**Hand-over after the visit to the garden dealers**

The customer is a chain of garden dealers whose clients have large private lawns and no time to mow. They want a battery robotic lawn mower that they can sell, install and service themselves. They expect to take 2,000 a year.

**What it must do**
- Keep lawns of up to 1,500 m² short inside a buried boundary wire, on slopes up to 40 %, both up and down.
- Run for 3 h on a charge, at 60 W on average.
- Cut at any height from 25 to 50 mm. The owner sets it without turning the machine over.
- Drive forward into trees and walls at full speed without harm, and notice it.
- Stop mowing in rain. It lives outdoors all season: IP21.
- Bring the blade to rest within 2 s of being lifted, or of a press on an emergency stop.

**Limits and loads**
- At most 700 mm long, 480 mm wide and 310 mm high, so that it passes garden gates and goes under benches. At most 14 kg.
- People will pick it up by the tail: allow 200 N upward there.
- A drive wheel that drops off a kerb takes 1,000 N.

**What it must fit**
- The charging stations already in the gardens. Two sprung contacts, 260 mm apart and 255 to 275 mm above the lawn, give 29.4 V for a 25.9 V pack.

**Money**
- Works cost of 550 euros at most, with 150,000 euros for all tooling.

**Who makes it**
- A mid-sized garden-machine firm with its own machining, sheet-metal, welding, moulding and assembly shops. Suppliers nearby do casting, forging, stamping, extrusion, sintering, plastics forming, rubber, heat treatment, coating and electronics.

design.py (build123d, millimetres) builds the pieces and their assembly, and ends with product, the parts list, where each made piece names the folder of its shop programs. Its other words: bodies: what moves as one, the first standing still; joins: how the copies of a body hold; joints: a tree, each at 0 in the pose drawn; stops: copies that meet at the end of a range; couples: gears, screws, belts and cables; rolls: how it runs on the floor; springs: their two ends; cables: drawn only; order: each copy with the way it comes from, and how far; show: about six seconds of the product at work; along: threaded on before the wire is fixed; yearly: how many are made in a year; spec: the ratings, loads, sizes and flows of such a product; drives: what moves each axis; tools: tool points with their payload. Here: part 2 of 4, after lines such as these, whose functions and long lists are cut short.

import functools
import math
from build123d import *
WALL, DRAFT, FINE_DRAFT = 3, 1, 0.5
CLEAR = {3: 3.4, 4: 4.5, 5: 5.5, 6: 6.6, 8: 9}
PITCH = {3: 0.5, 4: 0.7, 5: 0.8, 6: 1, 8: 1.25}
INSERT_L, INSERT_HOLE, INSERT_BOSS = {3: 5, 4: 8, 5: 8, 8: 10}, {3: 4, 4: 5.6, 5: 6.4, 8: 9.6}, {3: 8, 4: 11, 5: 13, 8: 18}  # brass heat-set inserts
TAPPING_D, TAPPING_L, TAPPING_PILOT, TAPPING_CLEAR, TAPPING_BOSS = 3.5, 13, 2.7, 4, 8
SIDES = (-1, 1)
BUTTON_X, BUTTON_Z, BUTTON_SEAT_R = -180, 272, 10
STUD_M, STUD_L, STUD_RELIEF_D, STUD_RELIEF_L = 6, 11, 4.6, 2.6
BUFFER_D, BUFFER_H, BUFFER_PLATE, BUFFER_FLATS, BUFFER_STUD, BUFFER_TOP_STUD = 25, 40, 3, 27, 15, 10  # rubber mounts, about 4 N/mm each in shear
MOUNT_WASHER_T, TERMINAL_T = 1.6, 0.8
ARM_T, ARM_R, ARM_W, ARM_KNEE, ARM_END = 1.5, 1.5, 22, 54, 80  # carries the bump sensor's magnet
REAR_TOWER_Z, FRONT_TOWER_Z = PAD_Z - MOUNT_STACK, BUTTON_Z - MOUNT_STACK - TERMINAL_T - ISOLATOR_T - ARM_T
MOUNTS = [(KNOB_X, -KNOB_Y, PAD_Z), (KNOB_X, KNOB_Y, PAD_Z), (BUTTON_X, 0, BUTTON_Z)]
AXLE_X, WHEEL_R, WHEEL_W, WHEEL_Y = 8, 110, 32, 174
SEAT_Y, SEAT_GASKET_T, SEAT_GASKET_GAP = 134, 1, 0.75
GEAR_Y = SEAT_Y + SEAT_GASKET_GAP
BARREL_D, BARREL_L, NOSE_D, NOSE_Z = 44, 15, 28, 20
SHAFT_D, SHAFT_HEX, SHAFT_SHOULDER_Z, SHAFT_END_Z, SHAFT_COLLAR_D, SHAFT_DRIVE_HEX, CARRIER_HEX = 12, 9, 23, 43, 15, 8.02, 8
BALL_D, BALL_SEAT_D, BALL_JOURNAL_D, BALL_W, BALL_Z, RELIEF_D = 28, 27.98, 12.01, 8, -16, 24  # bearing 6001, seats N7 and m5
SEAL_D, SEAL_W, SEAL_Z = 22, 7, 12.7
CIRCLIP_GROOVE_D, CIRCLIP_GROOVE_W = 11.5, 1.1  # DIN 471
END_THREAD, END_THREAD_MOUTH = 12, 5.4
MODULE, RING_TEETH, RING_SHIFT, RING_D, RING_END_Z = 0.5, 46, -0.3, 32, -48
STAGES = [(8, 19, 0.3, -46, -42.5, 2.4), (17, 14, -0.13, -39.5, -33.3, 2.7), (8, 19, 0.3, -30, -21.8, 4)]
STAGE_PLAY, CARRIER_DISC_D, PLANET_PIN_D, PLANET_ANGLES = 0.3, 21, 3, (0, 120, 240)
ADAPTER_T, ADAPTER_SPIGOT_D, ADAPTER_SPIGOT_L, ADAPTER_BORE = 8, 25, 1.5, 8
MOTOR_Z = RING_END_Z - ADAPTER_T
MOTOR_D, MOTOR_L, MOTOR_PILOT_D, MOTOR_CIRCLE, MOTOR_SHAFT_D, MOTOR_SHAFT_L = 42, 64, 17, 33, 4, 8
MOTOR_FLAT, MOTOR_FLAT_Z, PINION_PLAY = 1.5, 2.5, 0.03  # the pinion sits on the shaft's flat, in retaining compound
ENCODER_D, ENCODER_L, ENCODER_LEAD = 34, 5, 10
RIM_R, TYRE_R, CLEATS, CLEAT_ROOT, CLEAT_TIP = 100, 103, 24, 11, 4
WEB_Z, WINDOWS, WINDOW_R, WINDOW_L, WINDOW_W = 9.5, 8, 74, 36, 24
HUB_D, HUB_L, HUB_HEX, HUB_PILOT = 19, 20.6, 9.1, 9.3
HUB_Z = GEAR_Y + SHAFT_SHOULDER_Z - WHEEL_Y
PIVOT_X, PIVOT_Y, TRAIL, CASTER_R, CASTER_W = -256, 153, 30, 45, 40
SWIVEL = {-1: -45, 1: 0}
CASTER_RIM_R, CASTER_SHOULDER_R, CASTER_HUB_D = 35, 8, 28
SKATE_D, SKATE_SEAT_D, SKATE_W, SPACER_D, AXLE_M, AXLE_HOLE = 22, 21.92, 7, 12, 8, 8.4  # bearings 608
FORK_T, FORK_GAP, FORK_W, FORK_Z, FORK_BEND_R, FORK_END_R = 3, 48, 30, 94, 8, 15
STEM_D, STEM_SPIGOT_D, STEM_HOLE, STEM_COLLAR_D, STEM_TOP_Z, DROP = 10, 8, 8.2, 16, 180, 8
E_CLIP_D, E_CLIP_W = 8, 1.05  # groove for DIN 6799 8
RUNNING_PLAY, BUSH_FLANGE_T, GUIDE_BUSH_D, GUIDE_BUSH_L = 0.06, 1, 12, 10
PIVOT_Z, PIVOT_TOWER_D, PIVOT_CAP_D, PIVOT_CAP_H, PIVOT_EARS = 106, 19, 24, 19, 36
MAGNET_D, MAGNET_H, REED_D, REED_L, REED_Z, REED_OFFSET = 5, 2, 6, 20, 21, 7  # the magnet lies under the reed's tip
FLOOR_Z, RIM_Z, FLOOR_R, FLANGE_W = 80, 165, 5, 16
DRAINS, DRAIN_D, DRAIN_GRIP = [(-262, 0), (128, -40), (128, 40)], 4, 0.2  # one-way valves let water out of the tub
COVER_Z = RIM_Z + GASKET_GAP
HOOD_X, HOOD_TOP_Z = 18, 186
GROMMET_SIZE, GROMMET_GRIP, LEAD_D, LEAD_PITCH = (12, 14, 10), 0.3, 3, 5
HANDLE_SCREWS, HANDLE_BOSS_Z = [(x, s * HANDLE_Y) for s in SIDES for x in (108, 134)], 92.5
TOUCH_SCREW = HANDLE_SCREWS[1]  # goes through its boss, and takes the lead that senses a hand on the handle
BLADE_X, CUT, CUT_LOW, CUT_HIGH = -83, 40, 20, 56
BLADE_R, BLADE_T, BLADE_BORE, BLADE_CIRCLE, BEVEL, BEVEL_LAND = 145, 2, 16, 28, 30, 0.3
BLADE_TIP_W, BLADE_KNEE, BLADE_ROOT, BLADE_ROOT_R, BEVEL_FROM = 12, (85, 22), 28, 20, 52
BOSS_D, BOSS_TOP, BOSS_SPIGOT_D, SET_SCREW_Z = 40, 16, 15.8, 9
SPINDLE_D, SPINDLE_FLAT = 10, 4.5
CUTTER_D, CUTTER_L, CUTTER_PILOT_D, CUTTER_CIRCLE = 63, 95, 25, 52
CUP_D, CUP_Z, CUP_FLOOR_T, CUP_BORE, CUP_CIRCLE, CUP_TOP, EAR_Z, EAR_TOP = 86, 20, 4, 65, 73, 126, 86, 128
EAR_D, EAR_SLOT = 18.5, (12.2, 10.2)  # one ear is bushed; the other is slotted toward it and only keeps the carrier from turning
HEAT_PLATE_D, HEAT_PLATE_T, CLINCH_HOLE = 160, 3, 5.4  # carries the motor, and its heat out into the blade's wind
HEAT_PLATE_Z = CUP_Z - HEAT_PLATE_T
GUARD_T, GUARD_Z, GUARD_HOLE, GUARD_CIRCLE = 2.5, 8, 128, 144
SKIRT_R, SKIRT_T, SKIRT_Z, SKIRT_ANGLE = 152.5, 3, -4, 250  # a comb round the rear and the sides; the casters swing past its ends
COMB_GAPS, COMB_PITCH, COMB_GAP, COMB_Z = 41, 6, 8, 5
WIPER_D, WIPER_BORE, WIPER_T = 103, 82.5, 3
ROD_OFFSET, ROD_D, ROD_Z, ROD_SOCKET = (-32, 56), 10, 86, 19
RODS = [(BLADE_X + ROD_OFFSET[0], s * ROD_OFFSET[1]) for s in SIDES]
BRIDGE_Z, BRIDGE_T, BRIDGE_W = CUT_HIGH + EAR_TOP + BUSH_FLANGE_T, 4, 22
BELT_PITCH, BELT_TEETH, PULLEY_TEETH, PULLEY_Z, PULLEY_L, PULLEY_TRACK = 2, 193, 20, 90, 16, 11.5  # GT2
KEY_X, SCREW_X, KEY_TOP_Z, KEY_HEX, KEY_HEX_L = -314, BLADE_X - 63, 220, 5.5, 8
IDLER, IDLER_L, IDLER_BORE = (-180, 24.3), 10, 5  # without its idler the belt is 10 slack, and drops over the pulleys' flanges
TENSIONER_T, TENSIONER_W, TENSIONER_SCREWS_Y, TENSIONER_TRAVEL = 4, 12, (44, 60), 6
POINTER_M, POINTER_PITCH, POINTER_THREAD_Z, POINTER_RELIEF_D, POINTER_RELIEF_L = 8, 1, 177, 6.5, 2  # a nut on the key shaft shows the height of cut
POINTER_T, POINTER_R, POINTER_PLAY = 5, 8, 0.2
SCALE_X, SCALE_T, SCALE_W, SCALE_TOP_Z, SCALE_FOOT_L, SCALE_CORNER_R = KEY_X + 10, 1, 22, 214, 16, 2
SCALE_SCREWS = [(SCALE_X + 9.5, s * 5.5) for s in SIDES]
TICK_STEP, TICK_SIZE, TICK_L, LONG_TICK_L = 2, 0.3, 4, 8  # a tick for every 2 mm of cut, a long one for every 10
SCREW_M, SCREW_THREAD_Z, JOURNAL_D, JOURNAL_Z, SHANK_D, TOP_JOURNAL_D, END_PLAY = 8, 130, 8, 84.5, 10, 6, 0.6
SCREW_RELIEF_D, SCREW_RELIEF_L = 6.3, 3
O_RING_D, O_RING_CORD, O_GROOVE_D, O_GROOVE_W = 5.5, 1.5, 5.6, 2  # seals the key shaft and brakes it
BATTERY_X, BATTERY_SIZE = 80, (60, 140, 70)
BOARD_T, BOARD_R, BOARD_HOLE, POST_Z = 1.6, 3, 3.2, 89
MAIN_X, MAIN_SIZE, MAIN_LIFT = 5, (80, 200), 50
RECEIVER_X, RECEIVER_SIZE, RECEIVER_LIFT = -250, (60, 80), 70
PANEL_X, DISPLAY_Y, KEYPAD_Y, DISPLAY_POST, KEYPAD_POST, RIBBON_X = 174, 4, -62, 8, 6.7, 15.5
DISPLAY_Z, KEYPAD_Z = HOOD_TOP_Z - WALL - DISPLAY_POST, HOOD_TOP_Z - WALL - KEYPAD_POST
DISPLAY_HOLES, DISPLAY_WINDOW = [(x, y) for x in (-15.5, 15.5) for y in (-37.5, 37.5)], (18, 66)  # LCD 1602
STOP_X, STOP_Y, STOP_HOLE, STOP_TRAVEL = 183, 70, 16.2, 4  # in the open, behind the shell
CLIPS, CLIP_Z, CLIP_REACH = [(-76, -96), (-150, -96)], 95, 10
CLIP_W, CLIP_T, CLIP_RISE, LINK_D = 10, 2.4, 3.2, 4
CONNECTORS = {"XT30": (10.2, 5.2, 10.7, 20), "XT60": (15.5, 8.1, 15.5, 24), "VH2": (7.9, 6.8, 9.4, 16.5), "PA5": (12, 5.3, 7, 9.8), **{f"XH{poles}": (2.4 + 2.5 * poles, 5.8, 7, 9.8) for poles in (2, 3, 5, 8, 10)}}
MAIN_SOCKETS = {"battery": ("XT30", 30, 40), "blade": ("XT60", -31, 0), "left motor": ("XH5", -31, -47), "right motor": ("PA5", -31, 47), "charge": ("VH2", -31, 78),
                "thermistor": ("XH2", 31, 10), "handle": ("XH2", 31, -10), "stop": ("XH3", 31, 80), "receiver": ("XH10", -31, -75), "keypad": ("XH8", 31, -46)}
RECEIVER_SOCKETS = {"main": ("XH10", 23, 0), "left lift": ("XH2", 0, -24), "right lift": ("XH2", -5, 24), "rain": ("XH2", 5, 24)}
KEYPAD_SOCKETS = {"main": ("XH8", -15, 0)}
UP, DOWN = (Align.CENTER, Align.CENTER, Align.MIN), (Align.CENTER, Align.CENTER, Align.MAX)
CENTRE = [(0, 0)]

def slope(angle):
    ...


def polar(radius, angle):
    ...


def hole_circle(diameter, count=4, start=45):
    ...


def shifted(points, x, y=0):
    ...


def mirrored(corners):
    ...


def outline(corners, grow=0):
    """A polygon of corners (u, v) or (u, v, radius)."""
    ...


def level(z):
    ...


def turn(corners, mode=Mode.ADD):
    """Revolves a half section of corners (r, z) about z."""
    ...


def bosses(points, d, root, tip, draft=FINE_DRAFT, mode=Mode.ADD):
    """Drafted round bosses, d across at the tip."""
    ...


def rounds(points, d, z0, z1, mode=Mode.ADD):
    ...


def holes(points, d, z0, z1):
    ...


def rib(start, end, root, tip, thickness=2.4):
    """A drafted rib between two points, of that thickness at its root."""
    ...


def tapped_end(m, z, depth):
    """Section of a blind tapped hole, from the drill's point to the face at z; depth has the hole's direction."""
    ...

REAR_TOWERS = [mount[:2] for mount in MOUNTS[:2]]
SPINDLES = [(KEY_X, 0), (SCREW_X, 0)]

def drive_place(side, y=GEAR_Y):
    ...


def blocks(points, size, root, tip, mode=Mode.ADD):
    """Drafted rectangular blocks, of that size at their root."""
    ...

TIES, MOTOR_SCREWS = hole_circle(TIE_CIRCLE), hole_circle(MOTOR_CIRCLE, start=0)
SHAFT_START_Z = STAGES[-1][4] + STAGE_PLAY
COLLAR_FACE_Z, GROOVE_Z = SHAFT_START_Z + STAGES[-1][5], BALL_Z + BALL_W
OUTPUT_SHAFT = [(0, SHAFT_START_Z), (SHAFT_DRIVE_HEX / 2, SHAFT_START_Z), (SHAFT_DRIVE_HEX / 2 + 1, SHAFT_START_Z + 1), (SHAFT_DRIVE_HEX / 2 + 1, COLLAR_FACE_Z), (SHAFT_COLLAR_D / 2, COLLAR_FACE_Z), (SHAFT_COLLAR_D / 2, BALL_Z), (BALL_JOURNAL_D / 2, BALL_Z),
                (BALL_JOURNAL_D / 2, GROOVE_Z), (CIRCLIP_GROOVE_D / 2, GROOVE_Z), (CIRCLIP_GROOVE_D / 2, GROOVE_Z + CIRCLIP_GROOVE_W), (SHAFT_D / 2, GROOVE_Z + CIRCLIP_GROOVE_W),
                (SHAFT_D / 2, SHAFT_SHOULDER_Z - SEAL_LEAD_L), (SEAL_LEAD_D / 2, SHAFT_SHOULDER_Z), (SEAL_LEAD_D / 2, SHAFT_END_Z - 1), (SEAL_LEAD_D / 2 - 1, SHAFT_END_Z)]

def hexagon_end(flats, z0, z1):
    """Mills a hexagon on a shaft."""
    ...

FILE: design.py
def make_output_shaft():
    with BuildPart() as shaft:
        turn([*OUTPUT_SHAFT, *tapped_end(5, SHAFT_END_Z, -END_THREAD)[::-1]])
        hexagon_end(SHAFT_HEX, SHAFT_SHOULDER_Z, SHAFT_END_Z)
        hexagon_end(SHAFT_DRIVE_HEX, SHAFT_START_Z, COLLAR_FACE_Z)
    return shaft.part


ADAPTER_TOP = RING_END_Z + ADAPTER_SPIGOT_L
ADAPTER_BORES = [(ADAPTER_BORE / 2, ADAPTER_TOP), (ADAPTER_BORE / 2, MOTOR_Z + 3), (MOTOR_PILOT_D / 2, MOTOR_Z + 3), (MOTOR_PILOT_D / 2, MOTOR_Z + 0.3), (MOTOR_PILOT_D / 2 + 0.3, MOTOR_Z)]
ADAPTER = [(MOTOR_D / 2 - 0.3, MOTOR_Z), (MOTOR_D / 2, MOTOR_Z + 0.3), (MOTOR_D / 2, RING_END_Z), (ADAPTER_SPIGOT_D / 2 - 0.02, RING_END_Z), (ADAPTER_SPIGOT_D / 2 - 0.02, ADAPTER_TOP - 0.3), (ADAPTER_SPIGOT_D / 2 - 0.32, ADAPTER_TOP)]
SINK_D = 6.8  # ISO 10642 M3


def make_motor_flange():
    with BuildPart() as flange:
        turn([*ADAPTER_BORES, *ADAPTER])
        holes(TIES, 3, MOTOR_Z, RING_END_Z)
        with Locations(*[(x, y, RING_END_Z) for x, y in MOTOR_SCREWS]):
            CounterSinkHole(CLEAR[3] / 2, SINK_D / 2, counter_sink_angle=90)
    return flange.part


def tread_base():
    return [(RIM_R, -WHEEL_W / 2), (RIM_R - WHEEL_W * slope(DRAFT), WHEEL_W / 2)]


def make_wheel_disc():
    half, hub_r, hub_top = WHEEL_W / 2, HUB_D / 2, HUB_Z + HUB_L
    dish = [(13.5, hub_top), (30, WEB_Z + WALL, 6)]
    with BuildPart() as disc:
        for k in range(WINDOWS):
            angle = (k + 0.5) * 360 / WINDOWS
            rib(polar(hub_r + 2, angle), polar(RIM_R - 2, angle), WEB_Z + 1, 4 - half, 2.6)
        turn([(0, hub_top), *dish[:1], dish[1][:2], (0, WEB_Z + WALL)], Mode.SUBTRACT)
        turn([(hub_r, -half), (hub_r + 3.2, -half), (hub_r + 3.5, hub_top - 4, 2), (31, WEB_Z, 3), (RIM_R - 3.5, WEB_Z, 1.5), (RIM_R - WALL, -half), *tread_base(),
              (RIM_R - 3.4, half), (RIM_R - 3.5, WEB_Z + WALL, 1.5), *dish[::-1], (hub_r, hub_top)])
        with BuildSketch(level(WEB_Z)):
            with PolarLocations(WINDOW_R, WINDOWS):
                Ellipse(WINDOW_W / 2, WINDOW_L / 2)
        extrude(amount=WALL, mode=Mode.SUBTRACT)
    return disc.part


def make_tyre():
    with BuildPart() as tyre:
        Cylinder(TYRE_R, WHEEL_W)
        for side in SIDES:  # two staggered rows of cleats, narrow so that they bite into turf
            with BuildSketch():
                with PolarLocations(TYRE_R - 1, CLEATS, start_angle=(side + 1) * 90 / CLEATS):
                    Polygon((0, -CLEAT_ROOT / 2), (WHEEL_R - TYRE_R + 1, -CLEAT_TIP / 2), (WHEEL_R - TYRE_R + 2, 0), (WHEEL_R - TYRE_R + 1, CLEAT_TIP / 2), (0, CLEAT_ROOT / 2), align=None)
                Circle(WHEEL_R, mode=Mode.INTERSECT)
            extrude(amount=side * WHEEL_W / 2)
        turn([(0, -WHEEL_W / 2), *tread_base(), (0, WHEEL_W / 2)], Mode.SUBTRACT)
    return tyre.part


HUB_INSERT = [(HUB_PILOT / 2, 0), (HUB_D / 2 - 0.5, 0), (HUB_D / 2, 0.5), (HUB_D / 2, HUB_L), (HUB_PILOT / 2, HUB_L)]


def make_hub_insert():
    """Knurled outside, broached inside."""
    with BuildPart() as insert:
        turn(HUB_INSERT)
        with BuildSketch():
            RegularPolygon(HUB_HEX / 2, 6, major_radius=False)
        extrude(amount=HUB_L, mode=Mode.SUBTRACT)
    return insert.part


# ================================================================ casters
FORK_TOP = FORK_Z + FORK_T
FORK_LEG_Z = FORK_Z - FORK_BEND_R


def fork_leg():
    """Side view of a leg, from the end of its bend down round the axle."""
    with BuildSketch(mode=Mode.PRIVATE) as leg:
        with BuildLine():
            end = CenterArc((TRAIL, CASTER_R), FORK_END_R, 225, 180)
            front = Vector(-FORK_W / 2, CASTER_R + TRAIL + FORK_W / 2 - FORK_END_R * math.sqrt(2))
            back = Vector(FORK_W / 2, CASTER_R + TRAIL - FORK_W / 2 + FORK_END_R * math.sqrt(2))
            FilletPolyline(end @ 0, front, (front.X, FORK_LEG_Z), radius=25)
            FilletPolyline(end @ 1, back, (back.X, FORK_LEG_Z), radius=10)
            Line((front.X, FORK_LEG_Z), (back.X, FORK_LEG_Z))
        make_face()
        with Locations((TRAIL, CASTER_R)):
            Circle(AXLE_HOLE / 2, mode=Mode.SUBTRACT)
    return leg.face()


def make_caster_fork():
    y, z = (FORK_GAP + FORK_T) / 2, FORK_Z + FORK_T / 2
    with BuildPart() as fork:
        with BuildSketch(Plane.YZ):
            with BuildLine():
                left = CenterArc((FORK_BEND_R - FORK_GAP / 2, FORK_LEG_Z), z - FORK_LEG_Z, 180, -90)
                right = CenterArc((FORK_GAP / 2 - FORK_BEND_R, FORK_LEG_Z), z - FORK_LEG_Z, 90, -90)
                Line(left @ 1, right @ 0)
            trace(line_width=FORK_T)
        extrude(amount=FORK_W / 2, both=True)
        for side in SIDES:
            extrude(Plane.XZ.offset(side * y) * fork_leg(), amount=FORK_T / 2, both=True)
        holes(CENTRE, STEM_HOLE, FORK_Z, FORK_TOP)
    return fork.part


STEM_R, STEM_COLLAR_Z, E_CLIP_Z = (STEM_D - RUNNING_PLAY) / 2, PIVOT_Z - BUSH_FLANGE_T, RIM_Z + BUSH_FLANGE_T + DROP
STEM = [(0, FORK_Z), (STEM_SPIGOT_D / 2 - 0.5, FORK_Z), (STEM_SPIGOT_D / 2, FORK_Z + 0.5), (STEM_SPIGOT_D / 2, FORK_TOP), (STEM_COLLAR_D / 2, FORK_TOP), (STEM_COLLAR_D / 2, STEM_COLLAR_Z), (STEM_R, STEM_COLLAR_Z),
        (STEM_R, E_CLIP_Z), (E_CLIP_D / 2, E_CLIP_Z), (E_CLIP_D / 2, E_CLIP_Z + E_CLIP_W), (STEM_R, E_CLIP_Z + E_CLIP_W), (STEM_R, STEM_TOP_Z - 0.5), (STEM_R - 0.5, STEM_TOP_Z)]
MAGNET_SEAT_D = MAGNET_D + 0.1


def make_caster_stem():
    with BuildPart() as stem:
        turn([*STEM, (0, STEM_TOP_Z)])
        holes(CENTRE, MAGNET_SEAT_D, STEM_TOP_Z, STEM_TOP_Z - MAGNET_H)
    return stem.part


CASTER_RIM = [(CASTER_RIM_R, 0), (CASTER_RIM_R - 0.3, CASTER_W / 2 - 1)]
SKATE_SEAT = [(SKATE_SEAT_D / 2 + 0.4, CASTER_W / 2), (SKATE_SEAT_D / 2, CASTER_W / 2 - 0.4), (SKATE_SEAT_D / 2, CASTER_W / 2 - SKATE_W), (10, CASTER_W / 2 - SKATE_W)]


def make_caster_wheel(seat=SKATE_SEAT):
    half, hub = CASTER_W / 2, CASTER_HUB_D / 2
    side = [*CASTER_RIM, (CASTER_RIM_R - 2.8, half - 1), (CASTER_RIM_R - 3.1, WALL / 2, 1.5), (hub, WALL / 2, 1.5), (hub - 0.2, half), *seat, (9.8, 0)]
    with BuildPart() as wheel:
        turn([*side, *mirrored(side)[1:-1]])
    return wheel.part


def make_caster_tyre():
    side = [*CASTER_RIM, (CASTER_RIM[1][0], CASTER_W / 2), (CASTER_R, CASTER_W / 2, CASTER_SHOULDER_R)]
    with BuildPart() as tyre:
        turn([*side, *mirrored(side)[:-1]])
    return tyre.part


def make_pivot_cap():
    with BuildPart() as cap:
        with BuildSketch():
            SlotCenterToCenter(PIVOT_EARS, 10)
        extrude(amount=WALL, taper=DRAFT)
        bosses(CENTRE, PIVOT_CAP_D, 0, PIVOT_CAP_H, DRAFT)
        blocks(CENTRE, (REED_D + 4, REED_L), PIVOT_CAP_H, REED_Z)  # cradle of the lift sensor
        with Locations(Location((0, 0, REED_Z), (90, 0, 0))):
            Cylinder(REED_D / 2 + 0.05, 2 * PIVOT_CAP_D, mode=Mode.SUBTRACT)
        bosses(CENTRE, PIVOT_CAP_D - 6, 0, PIVOT_CAP_H - WALL, DRAFT, Mode.SUBTRACT)
        holes(hole_circle(PIVOT_EARS, 2, 0), TAPPING_CLEAR, 0, WALL)
    return cap.part


# ================================================================ cutting unit
BLADE_TIP = (math.sqrt(BLADE_R**2 - (BLADE_TIP_W / 2) ** 2), BLADE_TIP_W / 2)
BLADE_SCREWS, CUTTER_SCREWS, CUP_SCREWS, GUARD_SCREWS = hole_circle(BLADE_CIRCLE), hole_circle(CUTTER_CIRCLE), hole_circle(CUP_CIRCLE, start=0), hole_circle(GUARD_CIRCLE, 6, 0)
EARS, NUT = shifted(RODS, -BLADE_X), (SCREW_X - BLADE_X, 0)


def cutting_edges():
    """Both edges of each point, run out at both ends, with the metal on their left."""
    knee, tip = Vector(BLADE_KNEE), Vector(BLADE_TIP)
    along = lambda x: knee + (tip - knee) * ((x - knee.X) / (tip.X - knee.X))
    outer, inner = along(BLADE_R + 5), along(BEVEL_FROM)
    pair = [(outer, inner), (Vector(inner.X, -inner.Y), Vector(outer.X, -outer.Y))]
    return [[point.rotate(Axis.Z, 90 * k) for point in edge] for k in range(4) for edge in pair]


def make_blade():
    half = [(BLADE_ROOT, BLADE_ROOT, BLADE_ROOT_R), BLADE_KNEE, BLADE_TIP]
    point = [*half, *mirrored(half)[:-1]]
    with BuildPart() as blade:
        extrude(outline([(*tuple(Vector(x, y).rotate(Axis.Z, -90 * k))[:2], *radius) for k in range(4) for x, y, *radius in point]), amount=BLADE_T)
        for start, end in cutting_edges():
            with BuildSketch(Plane(start, x_dir=Vector(0, 0, 1).cross(end - start), z_dir=end - start)):
                Polygon((0, BEVEL_LAND), (BLADE_T / slope(BEVEL), BLADE_T + BEVEL_LAND), (0, BLADE_T + BEVEL_LAND), align=None)
            extrude(amount=(end - start).length, mode=Mode.SUBTRACT)
        holes(CENTRE, BLADE_BORE + 0.1, 0, BLADE_T)
        holes(BLADE_SCREWS, CLEAR[5], 0, BLADE_T)
    return blade.part


BLADE_HUB = [(SPINDLE_D / 2, 0), (BOSS_SPIGOT_D / 2 - 0.3, 0), (BOSS_SPIGOT_D / 2, 0.3), (BOSS_SPIGOT_D / 2, BLADE_T), (BOSS_D / 2, BLADE_T), (BOSS_D / 2, BOSS_TOP - 0.5), (BOSS_D / 2 - 0.5, BOSS_TOP), (SPINDLE_D / 2 + 0.3, BOSS_TOP), (SPINDLE_D / 2, BOSS_TOP - 0.3)]


def make_blade_hub():
    with BuildPart() as hub:
        turn(BLADE_HUB)
        holes(BLADE_SCREWS, 5, BLADE_T, BOSS_TOP)
        with BuildSketch(Plane.YZ):
            with Locations((0, SET_SCREW_Z)):
                Circle(5 / 2)
        extrude(amount=BOSS_D / 2, mode=Mode.SUBTRACT)
    return hub.part


def make_heat_plate():
    with BuildPart() as plate:
        rounds(CENTRE, HEAT_PLATE_D, 0, HEAT_PLATE_T)
        for points, d in ((CENTRE, CUTTER_PILOT_D + 0.2), (CUTTER_SCREWS, CLEAR[5]), (CUP_SCREWS, TAPPING_CLEAR), (GUARD_SCREWS, CLINCH_HOLE)):
            holes(points, d, 0, HEAT_PLATE_T)
    return plate.part


GUARD_UNDERSIDE = [(GUARD_HOLE / 2, HEAT_PLATE_Z - GUARD_T), (HEAT_PLATE_D / 2 + 4, HEAT_PLATE_Z - GUARD_T, 10), (125, GUARD_Z, 30), (BLADE_R, GUARD_Z)]


def make_blade_guard():
    top, taper, inner = [(r, z + GUARD_T, *radius) for r, z, *radius in GUARD_UNDERSIDE], (GUARD_Z - SKIRT_Z) * slope(DRAFT), SKIRT_R - SKIRT_T
    skirt = [(BLADE_R - 1, GUARD_Z), (inner - taper, GUARD_Z, 1), (inner, SKIRT_Z), (SKIRT_R - taper, SKIRT_Z), (SKIRT_R, GUARD_Z), (SKIRT_R - 0.1, GUARD_Z + GUARD_T, 2), (BLADE_R - 1, GUARD_Z + GUARD_T)]
    with BuildPart() as guard:
        turn([*GUARD_UNDERSIDE, *top[::-1]])
        revolve(Plane.XZ.rotated((0, 0, -SKIRT_ANGLE / 2)) * outline(skirt), Axis.Z, SKIRT_ANGLE)
        with BuildSketch(level(SKIRT_Z)):
            with PolarLocations(SKIRT_R - SKIRT_T / 2, COMB_GAPS, -COMB_PITCH * (COMB_GAPS - 1) / 2, COMB_PITCH * COMB_GAPS):
                Rectangle(2 * SKIRT_T, COMB_GAP)
        extrude(amount=COMB_Z - SKIRT_Z, taper=DRAFT, mode=Mode.SUBTRACT)
        holes(GUARD_SCREWS, CLEAR[4], HEAT_PLATE_Z - GUARD_T, HEAT_PLATE_Z)
    return guard.part


CUP_FOOT_D, CUP_FLOOR = CUP_D - 2 * (CUP_TOP - CUP_Z) * slope(FINE_DRAFT), CUP_Z + CUP_FLOOR_T
NUT_Z = CUP_TOP - INSERT_L[SCREW_M]


def make_motor_carrier():
    with BuildPart() as carrier:
        bosses(CENTRE, CUP_FOOT_D, CUP_TOP, CUP_Z)
        with BuildSketch(level(CUP_TOP)):  # the plate that ties cup, ears and nut together
            Circle(CUP_D / 2 + 2)
            with Locations(*EARS, NUT):
                Circle(11)
            make_hull()
        extrude(amount=-WALL)
        bosses(EARS, EAR_D, CUP_TOP, EAR_Z)
        rounds(EARS[:1], EAR_D, CUP_TOP, EAR_TOP)
        bosses([NUT], INSERT_BOSS[SCREW_M], CUP_TOP, NUT_Z)
        for ear in EARS:
            rib(ear, (0, 0), CUP_TOP - WALL, EAR_Z + 2, 3.4)
        rib((NUT[0] + 7, 0), (0, 0), CUP_TOP - WALL, NUT_Z + 1, WALL)
        bosses(CENTRE, CUP_FOOT_D - 2 * WALL, CUP_TOP, CUP_FLOOR, mode=Mode.SUBTRACT)
        bosses(CUP_SCREWS, TAPPING_BOSS - 0.6, CUP_FLOOR, CUP_Z + 13.5)
        bosses(CUP_SCREWS, TAPPING_PILOT, CUP_Z, CUP_Z + 11.5, mode=Mode.SUBTRACT)
        bosses(CENTRE, CUP_BORE, CUP_FLOOR, CUP_Z, DRAFT, Mode.SUBTRACT)
        holes(EARS[:1], GUIDE_BUSH_D, EAR_Z, EAR_TOP)
        with BuildSketch(level(EAR_Z)):
            with Locations(EARS[1]):
                SlotOverall(*EAR_SLOT, rotation=90)
        extrude(amount=CUP_TOP - EAR_Z, taper=-FINE_DRAFT, mode=Mode.SUBTRACT)
        holes([NUT], INSERT_HOLE[SCREW_M], NUT_Z, CUP_TOP)
    return carrier.part


def make_wiper():
    with BuildPart() as wiper:
        rounds(CENTRE, WIPER_D, 0, WIPER_T)
        holes(CENTRE, WIPER_BORE, 0, WIPER_T)
    return wiper.part


ROD_R, ROD_L = (ROD_D - RUNNING_PLAY) / 2, BRIDGE_Z - ROD_Z
GUIDE_ROD = [(ROD_R - 0.5, 0), (ROD_R, 0.5), (ROD_R, ROD_L - 0.5), (ROD_R - 0.5, ROD_L)]


def make_guide_rod():
    with BuildPart() as rod:
        turn([*tapped_end(5, 0, END_THREAD), *GUIDE_ROD, *tapped_end(5, ROD_L, -END_THREAD)[::-1]])
    return rod.part


def make_bridge():
    with BuildPart() as bridge:
        with BuildSketch() as flat:
            for rod in RODS:
                SlotCenterPoint((Vector(rod) + Vector(SCREW_X, 0)) / 2, rod, BRIDGE_W)
            fillet(flat.vertices().sort_by_distance((BLADE_X, 0))[0], 20)
        extrude(amount=BRIDGE_T)
        holes(RODS, CLEAR[5], 0, BRIDGE_T)
        holes([(SCREW_X, 0)], TOP_JOURNAL_D + 2, 0, BRIDGE_T)
    return bridge.part


JOURNAL_R, TOP_JOURNAL_R = (JOURNAL_D - RUNNING_PLAY) / 2, (TOP_JOURNAL_D - RUNNING_PLAY) / 2
SPINDLE_FOOT = [(0, JOURNAL_Z), (JOURNAL_R - 0.5, JOURNAL_Z), (JOURNAL_R, JOURNAL_Z + 0.5), (JOURNAL_R, PULLEY_Z + PULLEY_L), (SHANK_D / 2, PULLEY_Z + PULLEY_L)]
SCREW_SHOULDER_Z, SCREW_TOP_Z, KEY_SHOULDER_Z = BRIDGE_Z - BUSH_FLANGE_T - END_PLAY, BRIDGE_Z + 6, COVER_Z - BUSH_FLANGE_T - END_PLAY
HEIGHT_SCREW = [*SPINDLE_FOOT, (SHANK_D / 2, SCREW_THREAD_Z - SCREW_RELIEF_L), (SCREW_RELIEF_D / 2, SCREW_THREAD_Z - SCREW_RELIEF_L), (SCREW_RELIEF_D / 2, SCREW_THREAD_Z), (SCREW_M / 2, SCREW_THREAD_Z), (SCREW_M / 2, SCREW_SHOULDER_Z - 0.4), (SCREW_M / 2 - 0.4, SCREW_SHOULDER_Z),
                (TOP_JOURNAL_R, SCREW_SHOULDER_Z), (TOP_JOURNAL_R, SCREW_TOP_Z - 0.5), (TOP_JOURNAL_R - 0.5, SCREW_TOP_Z), (0, SCREW_TOP_Z)]
KEY_HEX_R, KEY_HEX_Z = 0.6 * KEY_HEX, KEY_TOP_Z - KEY_HEX_L
KEY_SHAFT = [*SPINDLE_FOOT, (SHANK_D / 2, KEY_SHOULDER_Z), (JOURNAL_R, KEY_SHOULDER_Z), (JOURNAL_R, KEY_HEX_Z - 0.6), (KEY_HEX_R, KEY_HEX_Z), (KEY_HEX_R, KEY_TOP_Z - 0.5), (KEY_HEX_R - 0.5, KEY_TOP_Z), (0, KEY_TOP_Z)]
O_GROOVE_Z = COVER_Z + 0.5
FLAT_DEPTH, FLAT_Z, FLAT_L = 0.5, PULLEY_Z + 3.5, 6


def spindle(corners):
    """A spindle of the height adjuster, with a flat for its pulley's set screw."""
    turn(corners)
    with Locations((JOURNAL_R - FLAT_DEPTH + 1, 0, FLAT_Z)):
        Box(2, JOURNAL_D, FLAT_L, mode=Mode.SUBTRACT)


def make_height_screw():
    with BuildPart() as screw:
        spindle(HEIGHT_SCREW)
    return screw.part


def make_key_shaft():
    with BuildPart() as shaft:
        spindle(KEY_SHAFT)
        for d, z, width in ((O_GROOVE_D, O_GROOVE_Z, O_GROOVE_W), (POINTER_RELIEF_D, POINTER_THREAD_Z - POINTER_RELIEF_L, POINTER_RELIEF_L)):
            turn([(d / 2, z), (JOURNAL_D, z), (JOURNAL_D, z + width), (d / 2, z + width)], Mode.SUBTRACT)
        hexagon_end(KEY_HEX, KEY_HEX_Z, KEY_TOP_Z)
    return shaft.part


def make_tensioner():
    """Holds the idler at its origin; it is drawn along its slots until the belt is taut, and screwed down."""
    slots = [y - IDLER[1] for y in TENSIONER_SCREWS_Y]
    with BuildPart() as arm:
        with BuildSketch():
            end = slots[-1] + TENSIONER_TRAVEL / 2
            SlotCenterPoint((0, end / 2), (0, end), TENSIONER_W)
            with Locations(*[(0, y) for y in slots]):
                SlotCenterToCenter(TENSIONER_TRAVEL, TAPPING_CLEAR, rotation=90, mode=Mode.SUBTRACT)
        extrude(amount=TENSIONER_T)
        holes(CENTRE, 3, 0, TENSIONER_T)
    return arm.part


def pointer_z(cut):
    """The pointer's underside at that height of cut."""
    return POINTER_THREAD_Z + 0.4 + (cut - CUT_LOW) * POINTER_PITCH / PITCH[SCREW_M]


def make_height_pointer():
    """Its straight edge lies on the scale, which keeps it from turning; the height is read at its top face."""
    edge = SCALE_X - KEY_X - POINTER_PLAY
    with BuildPart() as pointer:
        extrude(outline([(edge, SCALE_W / 2, 1), (-POINTER_R, POINTER_R, 6), (-POINTER_R, -POINTER_R, 6), (edge, -SCALE_W / 2, 1)]), amount=POINTER_T)
        holes(CENTRE, POINTER_M, 0, POINTER_T)
    return pointer.part


# Height over the cover and length of each tick
TICKS = [(pointer_z(cut) + POINTER_T - COVER_Z - WALL, TICK_L if cut % 10 else LONG_TICK_L) for cut in range(CUT_LOW, CUT_HIGH + 1, TICK_STEP)]
SCALE_H, TICK_Y = SCALE_TOP_Z - COVER_Z - WALL, SCALE_W / 2 - 1


def make_height_scale():
    """Faces the key's hole in the nose, with ticks on both sides of the key shaft; its face lies at x = 0."""
    with BuildPart() as strip:
        with BuildSketch(Plane.XZ):
            with BuildLine():
                FilletPolyline((SCALE_T / 2, SCALE_H), (SCALE_T / 2, SCALE_T / 2), (SCALE_FOOT_L, SCALE_T / 2), radius=1.5 * SCALE_T)
            trace(line_width=SCALE_T)
        extrude(amount=SCALE_W / 2, both=True)
        fillet(strip.edges().filter_by(Axis.X).group_by(Axis.Z)[-1] + strip.edges().filter_by(Axis.Z).group_by(Axis.X)[-1], SCALE_CORNER_R)
        holes(shifted(SCALE_SCREWS, -SCALE_X), TAPPING_CLEAR, 0, SCALE_T)
        with BuildSketch(Plane.YZ):
            for z, length in TICKS:
                with Locations(*[(s * (TICK_Y - length / 2), z) for s in SIDES]):
                    Rectangle(length, TICK_SIZE)
        extrude(amount=TICK_SIZE, mode=Mode.SUBTRACT)
    return strip.part


# ================================================================ bought parts
HEADS = {("ISO4762", 3): (5.5, 3, 2.5), ("ISO4762", 5): (8.5, 5, 4), ("ISO7380", 4): (7.6, 2.2, 2.5), ("ISO7380", 5): (9.5, 2.75, 3), ("ISO7045", 3): (5.6, 2.4, 0), ("ISO7045", 4): (8, 3.1, 0),
         ("TAPPING", 3.5): (6.6, 2.9, 0), ("TAPPING", 2.2): (4.2, 1.83, 0)}  # diameter, height, hexagon socket
NUTS = {5: (8, 6.2), 6: (10, 7), 8: (13, 9.2)}  # ISO 7040: across flats, height


def hexagon(flats, z0, z1, mode=Mode.ADD):
    extrude(level(z0) * outline(hole_circle(flats / math.cos(math.pi / 6), 6, 0)), amount=z1 - z0, mode=mode)


def shank(d, length, point=0.12):
    return [(0, -length), (d / 2 - min(point, 0.4) * d, -length), (d / 2, point * d - length), (d / 2, 0)]


def make_screw(kind, d, length):
    head, height, socket = HEADS[kind, d]
    with BuildPart() as screw:
        turn([*shank(d, length, 0.8 if kind == "TAPPING" else 0.12), (head / 2, 0), (head / 2, height, height * (0.1 if kind == "ISO4762" else 0.8)), (0, height)])
        if socket:
            hexagon(socket, height, 0.4 * height, Mode.SUBTRACT)
        else:
            with Locations(*[Location((0, 0, height), (0, 0, a)) for a in (0, 90)]):
                Box(0.5 * head, 0.12 * head, height, mode=Mode.SUBTRACT)
    return screw.part


def make_countersunk_screw():
    with BuildPart() as screw:
        turn([*shank(3, 12)[:-1], (1.5, -1.86), (3.36, 0), (0, 0)])
        hexagon(2, 0, -1.3, Mode.SUBTRACT)
    return screw.part


def make_set_screw(d, length):
    with BuildPart() as screw:
        turn([*shank(d, length), (0, 0)])
        hexagon(d / 2, 0, -d / 2, Mode.SUBTRACT)
    return screw.part


def make_axle_bolt():
    with BuildPart() as bolt:
        turn([*shank(AXLE_M, 70), (0, 0)])
        hexagon(13, 0, 5.3)
    return bolt.part


def make_lock_nut(m):
    flats, height = NUTS[m]
    with BuildPart() as nut:
        hexagon(flats, 0, 0.7 * height)
        turn([(0, 0), (0.48 * flats, 0), (0.48 * flats, height, 0.15 * height), (0, height)])
        holes(CENTRE, m, 0, height)
    return nut.part


def make_ring(bore, outside, height, z=0):
    """Washers, spacers, inserts, magnets and the rings of bearings."""
    with BuildPart() as ring:
        rounds(CENTRE, outside, z, z + height)
        if bore:
            holes(CENTRE, bore, z, z + height)
    return ring.part


def make_insert(m):
    """As it sits in its hole, without the knurls that melt into the boss."""
    return make_ring(m, INSERT_HOLE[m], INSERT_L[m], -INSERT_L[m])


def make_shoulder_ring(bore, d, length, flange_d, flange_t):
    """Clinch nuts and shoulder washers: the flange stands on z = 0."""
    with BuildPart() as ring:
        turn([(bore / 2, -length), (d / 2, -length), (d / 2, 0), (flange_d / 2, 0), (flange_d / 2, flange_t), (bore / 2, flange_t)])
    return ring.part


def make_bush(bore, length, flange):
    r, end = bore / 2, BUSH_FLANGE_T - length
    with BuildPart() as bush:
        turn([(r, end), (r + 0.6, end), (r + 1, end + 0.7), (r + 1, 0), (flange / 2, 0), (flange / 2, BUSH_FLANGE_T), (r + 0.3, BUSH_FLANGE_T), (r, BUSH_FLANGE_T - 0.3)])
    return bush.part


def make_o_ring():
    with BuildPart() as ring:
        Torus((O_RING_D + O_RING_CORD) / 2, O_RING_CORD / 2)
    return ring.part


def make_e_clip():
    with BuildPart() as clip:
        add(make_ring(E_CLIP_D, 16, 1))
        Box(6.5, 16, 2, align=(Align.CENTER, Align.MAX, Align.CENTER), mode=Mode.SUBTRACT)
    return clip.part


def teeth(count, shift, z0, z1, phase=0, tip=0.8, root=1.1, backlash=0.04, mode=Mode.ADD):
    """A spur gear of the planetary set, each flank in two straights."""
    r, involute = MODULE * count / 2, lambda angle: math.tan(angle) - angle
    thick = (math.pi * MODULE / 4 + shift * MODULE * slope(20) - backlash) / r + involute(math.radians(20))
    radii = [r + MODULE * (shift + height) for height in (-root, 0, tip)]
    flank = [(radius, math.degrees(thick - involute(math.acos(min(r * math.cos(math.radians(20)) / radius, 1))))) for radius in radii]
    tooth = [*[(radius, -angle) for radius, angle in flank], *flank[::-1]]
    extrude(level(z0) * outline([polar(radius, phase + angle + 360 * k / count) for k in range(count) for radius, angle in tooth]), amount=z1 - z0, mode=mode)


def planet_centres(stage):
    return [polar(MODULE * sum(STAGES[stage][:2]) / 2, angle) for angle in PLANET_ANGLES]


def sun(stage, z0):
    count, planet, shift, _, top, _ = STAGES[stage]
    teeth(count, shift, z0, top, 0 if planet % 2 else 180 / count)


def make_ring_gear():
    with BuildPart() as ring:
        rounds(CENTRE, RING_D, RING_END_Z, -BARREL_L)
        rounds(TIES, 7, RING_END_Z, -BARREL_L)
        holes(TIES, CLEAR[3], RING_END_Z, -BARREL_L)
        teeth(RING_TEETH, RING_SHIFT, RING_END_Z, SHAFT_START_Z, tip=1.1, root=0.8, backlash=-0.04, mode=Mode.SUBTRACT)
        holes(CENTRE, ADAPTER_SPIGOT_D, RING_END_Z, ADAPTER_TOP)
        holes(CENTRE, RELIEF_D, SHAFT_START_Z, BALL_Z)
        holes(CENTRE, BALL_D, BALL_Z, -BARREL_L)
    return ring.part


def make_planet(stage):
    _, count, shift, z0, z1, _ = STAGES[stage]
    with BuildPart() as planet:
        teeth(count, -shift, z0, z1)
        holes(CENTRE, PLANET_PIN_D + 0.05, z0, z1)
    return planet.part


def make_carrier(stage):
    """Carries the planets of its stage, and the next stage's sun or the output shaft."""
    *_, z0, z1, thickness = STAGES[stage]
    face = z1 + STAGE_PLAY
    with BuildPart() as carrier:
        rounds(CENTRE, CARRIER_DISC_D, face, face + thickness)
        rounds(planet_centres(stage), PLANET_PIN_D, z0, face)
        if stage < len(STAGES) - 1:
            sun(stage + 1, face + thickness)
        else:
            hexagon(CARRIER_HEX, face, face + thickness, Mode.SUBTRACT)
    return carrier.part


def make_pinion():
    hub_top = STAGES[0][3] - STAGE_PLAY
    with BuildPart() as pinion:
        rounds(CENTRE, 7, MOTOR_Z + 3, hub_top)
        with BuildSketch(level(MOTOR_Z)):
            Circle((MOTOR_SHAFT_D + PINION_PLAY) / 2)
            with Locations((MOTOR_FLAT + PINION_PLAY / 2 + 1, 0)):
                Rectangle(2, MOTOR_SHAFT_D, mode=Mode.SUBTRACT)
        extrude(amount=MOTOR_SHAFT_L, mode=Mode.SUBTRACT)
        sun(0, hub_top)
    return pinion.part

def make_wheel_motor():
    with BuildPart() as motor:
        turn([(0, -MOTOR_L), (MOTOR_D / 2, -MOTOR_L, 2), (MOTOR_D / 2, 0), (MOTOR_PILOT_D / 2 - 0.02, 0), (MOTOR_PILOT_D / 2 - 0.02, 2), (MOTOR_SHAFT_D / 2 + 0.02, 2), (MOTOR_SHAFT_D / 2 + 0.02, 4 - MOTOR_L), (0, 4 - MOTOR_L)])
        rounds(CENTRE, ENCODER_D, -MOTOR_L, -MOTOR_L - ENCODER_L)  # cap of the Hall encoder; the lead leaves its end face
        holes(CENTRE, 25, -8, 16 - MOTOR_L)
        holes(MOTOR_SCREWS, 3, 0, -5)
        with Locations(*[Location((0, s * MOTOR_D / 2, 10 - MOTOR_L), (90, 0, 0)) for s in SIDES]):
            Cylinder(4.5, 3, mode=Mode.SUBTRACT)  # sunk brush caps
            Box(1, 8, 5, mode=Mode.SUBTRACT)
    return motor.part


def make_wheel_rotor():
    with BuildPart() as rotor:
        rounds(CENTRE, MOTOR_SHAFT_D, 4 - MOTOR_L, MOTOR_SHAFT_L)
        rounds(CENTRE, 24, -9, 17 - MOTOR_L)  # armature
        with Locations((MOTOR_FLAT + 1, 0, MOTOR_FLAT_Z)):
            Box(2, MOTOR_SHAFT_D, MOTOR_SHAFT_L, align=UP, mode=Mode.SUBTRACT)
    return rotor.part


def make_blade_motor():
    top, bore = CUP_Z + CUTTER_L, SPINDLE_D / 2 + 1.02
    with BuildPart() as motor:
        turn([(bore, CUP_Z - 3), (CUTTER_PILOT_D / 2, CUP_Z - 3), (CUTTER_PILOT_D / 2, CUP_Z), (CUTTER_D / 2, CUP_Z), (CUTTER_D / 2, top, 2), (0, top), (0, top - 5), (bore, top - 5)])
        holes(CENTRE, 39, CUP_Z + 12, top - 24)
        holes(CUTTER_SCREWS, 5, CUP_Z, CUP_Z + 10)
        with Locations(*[Location((0, s * CUTTER_D / 2, top - 14), (90, 0, 0)) for s in SIDES]):
            Cylinder(6, 5)  # brush caps
    return motor.part


def make_blade_rotor():
    r, top = SPINDLE_D / 2, CUP_Z + CUTTER_L - 5
    with BuildPart() as rotor:
        turn([*tapped_end(5, 0.5, END_THREAD + 1), (r - 0.5, 0.5), (r, 1), (r, BOSS_TOP), (r + 1, BOSS_TOP), (r + 1, top), (0, top)])
        rounds(CENTRE, 38, CUP_Z + 13, top - 20)  # armature
        with Locations((SPINDLE_FLAT + 1, 0, SET_SCREW_Z)):
            Box(2, SPINDLE_D, 10, mode=Mode.SUBTRACT)
    return rotor.part


PULLEY_R = PULLEY_TEETH * BELT_PITCH / (2 * math.pi)


def make_pulley():
    with BuildPart() as pulley:
        rounds(CENTRE, 12.22, 0, PULLEY_L)
        holes(hole_circle(12.1, PULLEY_TEETH, 0), 1.3, 0, PULLEY_L)
        rounds(CENTRE, 16, 0, PULLEY_TRACK - 3.5)
        rounds(CENTRE, 16, PULLEY_TRACK + 3.5, PULLEY_L)
        holes(CENTRE, JOURNAL_D, 0, PULLEY_L)
        with Locations(Location((0, 0, FLAT_Z - PULLEY_Z), (0, 90, 0))):
            Cylinder(1.5, 8, align=UP, mode=Mode.SUBTRACT)
    return pulley.part


def make_idler_hub():
    return make_ring(3, IDLER_BORE, IDLER_L, -IDLER_L / 2)


def make_idler_wheel():
    with BuildPart() as wheel:
        rounds(CENTRE, 12.22, -3.5, 3.5)
        holes(hole_circle(12.1, PULLEY_TEETH, 0), 1.3, -3.5, 3.5)
        for s in SIDES:
            rounds(CENTRE, 18, s * 3.5, s * 4.3)
        holes(CENTRE, IDLER_BORE + 0.04, -IDLER_L / 2, IDLER_L / 2)
    return wheel.part


def make_belt():
    with BuildPart() as belt:  # drawn without its teeth
        with BuildSketch():
            add(outline([*SPINDLES, IDLER], PULLEY_R + 0.38))
            add(outline([*SPINDLES, IDLER], PULLEY_R - 0.25), mode=Mode.SUBTRACT)
        extrude(amount=3, both=True)
    return belt.part


def make_buffer_foot():
    with BuildPart() as foot:
        turn([*shank(STUD_M, BUFFER_STUD), (0, 0)])
        hexagon(BUFFER_FLATS, 0, BUFFER_PLATE)
    return foot.part


def make_buffer_rubber():
    with BuildPart() as rubber:
        rounds(CENTRE, BUFFER_D, BUFFER_PLATE, BUFFER_H - BUFFER_PLATE)
    return rubber.part


def make_buffer_head():
    with BuildPart() as head:
        hexagon(BUFFER_FLATS, BUFFER_H - BUFFER_PLATE, BUFFER_H)
        turn([(r, BUFFER_H - z) for r, z in [*shank(STUD_M, BUFFER_TOP_STUD), (0, 0)]])
    return head.part


def lead_holes(count):
    return [(k - (count - 1) / 2) * LEAD_PITCH for k in range(count)]


def make_grommet(count):
    """At its free size, without the slits through which the leads are laid in."""
    width, length, height = GROMMET_SIZE
    with BuildPart() as grommet:
        Box(width + GROMMET_GRIP, length, height)
        with Locations(*[Location((x, 0, 0), (90, 0, 0)) for x in lead_holes(count)]):
            Cylinder(LEAD_D / 2, length, mode=Mode.SUBTRACT)
    return grommet.part


def make_drain_valve():
    """A duckbill, shut and at its free size; its flange lies on the chassis floor."""
    r = (DRAIN_D + DRAIN_GRIP) / 2
    with BuildPart() as valve:
        turn([(r - 0.7, 0.6), (r + 1.2, 0.6), (r + 1.2, 0), (r, 0), (r, -WALL - 1), (0.5, -WALL - 5), (0, -WALL - 5), (0, -WALL - 4), (r - 0.7, -WALL - 1)])
    return valve.part


def make_battery():
    with BuildPart() as battery:
        Box(*BATTERY_SIZE, align=UP)
        fillet(battery.edges(), 4)
    return battery.part


def make_display():
    with BuildPart() as display:
        Box(36, 80, BOARD_T, align=DOWN)
        holes(DISPLAY_HOLES, 2.5, 0, -BOARD_T)
        Box(24.3, 71.3, 7.6, align=UP)
        rounds([(0, -16), (0, 16)], 16, 0, -3.6)
        with Locations((0, 0, 7.6)):
            Box(16, 64.5, 1, mode=Mode.SUBTRACT)
    return display.part


def make_socket(kind):
    length, width, height, _ = CONNECTORS[kind]
    with BuildPart() as socket:
        Box(width, length, height, align=UP)
        with Locations((0, 0, 2)):
            Box(width - 1.5, length - 1.5, height, align=UP, mode=Mode.SUBTRACT)
            with Locations((width / 2, 0)):
                Box(2, 2, height, align=UP, mode=Mode.SUBTRACT)  # keyway
    return socket.part


def make_plug(kind):
    length, width, height, top = CONNECTORS[kind]
    with BuildPart() as plug:
        with Locations((0, 0, 2)):
            Box(width - 1.46, length - 1.46, height - 2, align=UP)
            with Locations((width / 2 - 0.6, 0)):
                Box(1.2, 1.8, height - 2, align=UP)
        with Locations((0, 0, height)):
            Box(width, length, top - height, align=UP)
    return plug.part


def make_cable_clip(d):
    """The screw stands at the origin, and the cable runs along x beside it."""
    with BuildPart() as clip:
        with Locations((0, 2.5)):
            Box(CLIP_W, 15, CLIP_T, align=UP)
        with Locations(Location((0, CLIP_REACH, CLIP_RISE), (0, 90, 0))):
            Cylinder(CLIP_RISE, CLIP_W)
            Cylinder(d / 2 + 0.05, CLIP_W, mode=Mode.SUBTRACT)
        holes(CENTRE, 4.4, 0, CLIP_T)
    return clip.part


# ================================================================ catalogue units
NEEDLE_CUP_D, NEEDLE_CUP_L, NEEDLE_CUP_WALL, NEEDLE_D, NEEDLES = 16, 10, 0.5, 1.5, 22  # HK1210


def make_needle_cup():
    with BuildPart() as cup:
        Cylinder(NEEDLE_CUP_D / 2, NEEDLE_CUP_L)
        fillet(cup.edges().filter_by(GeomType.CIRCLE), 0.8 * NEEDLE_CUP_WALL)  # drawn and rolled over
        Cylinder(NEEDLE_CUP_D / 2 - NEEDLE_CUP_WALL, NEEDLE_CUP_L - 2 * NEEDLE_CUP_WALL, mode=Mode.SUBTRACT)
        Cylinder(SHAFT_D / 2 + 0.2 * NEEDLE_D, NEEDLE_CUP_L, mode=Mode.SUBTRACT)  # the lips keep the cage in
    return cup.part


def make_needles():
    middle, room = (SHAFT_D + NEEDLE_D) / 2, NEEDLE_CUP_L - 2 * NEEDLE_CUP_WALL
    with BuildPart() as needles:
        Cylinder(middle + 0.25 * NEEDLE_D, room - 0.2)  # the cage
        Cylinder(middle - 0.2 * NEEDLE_D, room, mode=Mode.SUBTRACT)
        with PolarLocations(middle, NEEDLES):
            Cylinder(NEEDLE_D / 2 - 0.01, room - 1.2)
    return needles.part


def make_shaft_seal():
    r, room, w = SHAFT_D / 2, (SEAL_D - SHAFT_D) / 2, SEAL_W
    ring = [(0.93, 0), (1, 0.1), (1, 0.9), (0.93, 1), (0.76, 1), (0.72, 0.95), (0.72, 0.28)]
    lip = [(0.3, 0.28), (0.25, 0.42), (0.3, 0.56), (0.3, 0.76), (0.36, 0.8), (0.36, 0.88), (0.3, 0.95), (0.23, 0.95), (0, 0.72), (0.205, 0.28), (0.22, 0)]
    with BuildPart() as seal:
        with BuildSketch(Plane.XZ):
            add(outline([*[(r + a * room, b * w) for a, b in ring], *[(r + a * w, b * w) for a, b in lip]]))
            with Locations((r + 0.34 * w, 0.66 * w)):
                Circle(0.07 * w)  # garter spring
        revolve(axis=Axis.Z)
    return seal.part


CIRCLIP_T, CIRCLIP_W, CIRCLIP_LUG, CIRCLIP_LUG_W, CIRCLIP_GAP, CIRCLIP_HOLE = 1, 1.8, 3.3, 3.4, 3.3, 1.7  # DIN 471 12 x 1


def make_circlip():
    inner, across = CIRCLIP_GROOVE_D / 2, (CIRCLIP_GAP + CIRCLIP_LUG_W) / 2
    down = math.sqrt((inner + CIRCLIP_LUG - CIRCLIP_HOLE) ** 2 - across**2)
    with BuildPart() as ring:
        with BuildSketch() as flat:
            with Locations((0, 0.2 * CIRCLIP_W)):
                Circle(inner + 0.8 * CIRCLIP_W)  # the ring thins toward its lugs
            with Locations(*[(s * across, -0.6 * inner) for s in SIDES]):
                Rectangle(CIRCLIP_LUG_W, inner + CIRCLIP_LUG, align=(Align.CENTER, Align.MAX))
            Circle(inner + CIRCLIP_LUG, mode=Mode.INTERSECT)
            Circle(inner, mode=Mode.SUBTRACT)
            Rectangle(CIRCLIP_GAP, inner + 2 * CIRCLIP_LUG, align=(Align.CENTER, Align.MAX), mode=Mode.SUBTRACT)
            fillet(flat.vertices(), 0.15 * CIRCLIP_W)
        extrude(amount=CIRCLIP_T)
        holes([(s * across, -down) for s in SIDES], CIRCLIP_HOLE, 0, CIRCLIP_T)
    return ring.part


STOP_M, STOP_THREAD_L, STOP_COLLAR_D, STOP_COLLAR_H, STOP_STEM_D = 16, 9.5, 20, 5, 13.1
STOP_HEAD_D, STOP_HEAD_H, STOP_RISE, STOP_NUT_GAP, STOP_NUT_H, STOP_DEPTH = 40, 14, 27, 2, 4, 28
STOP_SEAL_T, STOP_SEAL_GAP, STOP_SPIGOT_D, STOP_SPIGOT_L = 1, 0.8, 13, 5
STOP_BLOCK, STOP_TAB, STOP_TAB_Y = (8.8, 17.8), (2.8, 0.5, 6), 6.7


def make_stop_body():
    with BuildPart() as body:
        turn([(0, -STOP_THREAD_L), (STOP_M / 2, -STOP_THREAD_L), (STOP_M / 2, 0), (STOP_COLLAR_D / 2, 0), (STOP_COLLAR_D / 2, STOP_COLLAR_H, 1.2), (0, STOP_COLLAR_H)])
        rounds(CENTRE, STOP_SPIGOT_D, -STOP_THREAD_L, -STOP_THREAD_L - STOP_SPIGOT_L)
        holes(CENTRE, STOP_STEM_D + 0.3, STOP_COLLAR_H, STOP_COLLAR_H - STOP_TRAVEL - 1)
    return body.part


def make_stop_head():
    foot, chin = STOP_COLLAR_H - 0.8, STOP_RISE - STOP_HEAD_H
    with BuildPart() as head:
        turn([(0, foot), (STOP_STEM_D / 2, foot), (STOP_STEM_D / 2, chin), (STOP_HEAD_D / 2, chin, 1.5), (STOP_HEAD_D / 2, STOP_RISE, STOP_HEAD_H / 2), (0, STOP_RISE)])
    return head.part


def make_stop_nut():
    top, foot = -STOP_NUT_GAP, -STOP_NUT_GAP - STOP_NUT_H
    with BuildPart() as nut:
        rounds(CENTRE, STOP_COLLAR_D, top, foot)
        holes(hole_circle(STOP_COLLAR_D, 12, 0), 2, top, foot)
        holes(CENTRE, STOP_M, top, foot)
    return nut.part


def make_stop_contacts():
    with BuildPart() as contacts:
        with BuildSketch(level(-STOP_THREAD_L)):
            RectangleRounded(STOP_COLLAR_D, STOP_COLLAR_D, 2)
        extrude(amount=-6)  # coupling on the body's end
        holes(CENTRE, STOP_SPIGOT_D - 0.04, -STOP_THREAD_L, -STOP_THREAD_L - STOP_SPIGOT_L)
        with Locations(*[(s * STOP_BLOCK[0] / 2, 0, -STOP_DEPTH) for s in SIDES]):
            Box(STOP_BLOCK[0] - 0.3, STOP_BLOCK[1], STOP_DEPTH - STOP_THREAD_L - 6, align=UP)
            with Locations(*[(0, s * STOP_TAB_Y) for s in SIDES]):
                Box(*STOP_TAB, align=DOWN)
    return contacts.part


TERMINAL_SIZES = {5: (5.3, 8, 7), 6: (6.4, 11.6, 11), 10: (10.5, 18, 14)}  # by stud: hole, ring, and from the stud to the sleeve
CRIMP_D, CRIMP_L, SLEEVE_D, SLEEVE_L = 3.4, 4.8, 4.3, 10


def make_ring_terminal(m):
    hole, ring, neck = TERMINAL_SIZES[m]
    with BuildPart() as terminal:
        with BuildSketch():
            Circle(ring / 2)
            Rectangle(neck - 0.2, 0.85 * CRIMP_D, align=(Align.MIN, Align.CENTER))
            Circle(hole / 2, mode=Mode.SUBTRACT)
        extrude(amount=TERMINAL_T)
        with BuildSketch(Plane.YZ.offset(neck - 0.8)):
            with Locations((0, SLEEVE_D / 2)):
                Circle(CRIMP_D / 2)
                Circle(CRIMP_D / 2 - TERMINAL_T, mode=Mode.SUBTRACT)
        extrude(amount=CRIMP_L)
    return terminal.part


def make_terminal_sleeve(m):
    with BuildPart() as sleeve:
        with BuildSketch(Plane.YZ.offset(TERMINAL_SIZES[m][2])):
            with Locations((0, SLEEVE_D / 2)):
                Circle(SLEEVE_D / 2)
                Circle(CRIMP_D / 2 + 0.03, mode=Mode.SUBTRACT)
        extrude(amount=SLEEVE_L)
    return sleeve.part


STANDOFF_FLATS, STANDOFF_THREAD_L, STANDOFF_RELIEF_L = 5.5, 6, 0.75


def make_standoff(length):
    with BuildPart() as standoff:
        rounds(CENTRE, 1.18 * STANDOFF_FLATS, 0, length)
        chamfer(standoff.edges().filter_by(GeomType.CIRCLE), 0.08 * STANDOFF_FLATS)  # turned ends, which cut the hexagon's corners
        with BuildSketch():
            RegularPolygon(STANDOFF_FLATS / 2, 6, major_radius=False, rotation=30)
        extrude(amount=length, mode=Mode.INTERSECT)
        holes(CENTRE, 3, length, length - STANDOFF_THREAD_L)
        rounds(CENTRE, 3 - 1.3 * PITCH[3], 0, -STANDOFF_RELIEF_L)
        rounds(CENTRE, 3, -STANDOFF_RELIEF_L, -STANDOFF_THREAD_L)
        chamfer(standoff.edges().group_by(Axis.Z)[0], 0.6 * PITCH[3])
    return standoff.part


# ================================================================ places
def at(points, z, flipped=False):
    return [Location((x, y, z), (180 * flipped, 0, 0)) for x, y in points]


def socket_places(kind=None):
    """Every socket of that kind, by board and use."""
    boards = {"main": (MAIN_SOCKETS, MAIN_X, 0, MAIN_Z + BOARD_T, False), "receiver": (RECEIVER_SOCKETS, RECEIVER_X, 0, RECEIVER_Z, True), "keypad": (KEYPAD_SOCKETS, PANEL_X, KEYPAD_Y, KEYPAD_Z - BOARD_T, True)}
    return {(name, use): (its_kind, at([(x + u, y + v)], z, under)[0]) for name, (sockets, x, y, z, under) in boards.items() for use, (its_kind, u, v) in sockets.items() if kind in (None, its_kind)}


MAIN_Z, RECEIVER_Z, FLIP = POST_Z + MAIN_LIFT, POST_Z + RECEIVER_LIFT, Rot(180, 0, 0)
DRIVES, WHEELS, SEATS = ([drive_place(s, y) for s in SIDES] for y in (GEAR_Y, WHEEL_Y, SEAT_Y))
CASTERS = [Location((PIVOT_X, s * PIVOT_Y, 0), (0, 0, SWIVEL[s])) for s in SIDES]
AXLES = [caster * Location((TRAIL, 0, CASTER_R), (90 * s, 0, 0)) for s, caster in zip(SIDES, CASTERS)]
REEDS = [Location((PIVOT_X, s * (PIVOT_Y - REED_OFFSET + REED_L / 2), RIM_Z + REED_Z), (90 * s, 0, 0)) for s in SIDES]
CUTTER, PROBE = Location((BLADE_X, 0, CUT)), Location(MOUNTS[2])
BUFFERS = [*at(REAR_TOWERS, REAR_TOWER_Z), Location((BUTTON_X, 0, FRONT_TOWER_Z))]
ARM = BUFFERS[2] * Pos(0, 0, BUFFER_H)
TERMINALS = [*[place * Location((0, 0, BUFFER_H), (0, 0, 180)) for place in BUFFERS[:2]], ARM * Location((0, 0, ARM_T), (0, 0, 90))]
PROBE_TERMINAL, TOUCH_TERMINAL = PROBE * Location((0, 0, -WALL), (0, 0, 90)) * FLIP, Location((*TOUCH_SCREW, HANDLE_BOSS_Z), (0, 0, 90))
PULLEYS, IDLER_PLACE = at(SPINDLES, PULLEY_Z), Location((*IDLER, PULLEY_Z + PULLEY_TRACK))
STOP = Location((STOP_X, STOP_Y, HOOD_TOP_Z + STOP_SEAL_GAP))
FORK_SIDE, AXLE_WASHER_T, WHEEL_WASHER_T = FORK_GAP / 2 + FORK_T, 2, 1.5
PLANETS = [[drive * Location((*centre, 0), (0, 0, angle * (1 - RING_TEETH / STAGES[stage][1]))) for drive in DRIVES for centre, angle in zip(planet_centres(stage), PLANET_ANGLES)] for stage in range(3)]


# ================================================================ the product's lists
def copies(name, *numbers):
    return [f"{name}-{n}" for n in numbers]


def span(name, first, last):
    return copies(name, *range(first, last + 1))


def share(name, each, k):
    """The copies of side k, counted from 1, where each side has so many."""
    return span(name, (k - 1) * each + 1, k * each)


def one(k, *names):
    return [f"{name}-{k}" for name in names]


def point(place, x=0, y=0, z=0):
    return [round(v, 3) for v in (place * Pos(x, y, z)).position]


def way(place, x=0, y=0, z=1):
    return [round(v, 5) for v in (place * Pos(x, y, z)).position - place.position]


def made(name, material, finish, *threads, **more):
    return {name: {"folder": name.lower().replace(" ", "_").replace("-", "_"), "material": material, "finish": finish, **({"threads": list(threads)} if threads else {}), **more}}


def bought(name, what, material=None, finish=None, grams=None, *threads, **more):
    facts = {"material": material, "finish": finish, "grams": grams, "threads": list(threads)}
    return {name: {"bought": what, **{key: value for key, value in facts.items() if value}, **more}}
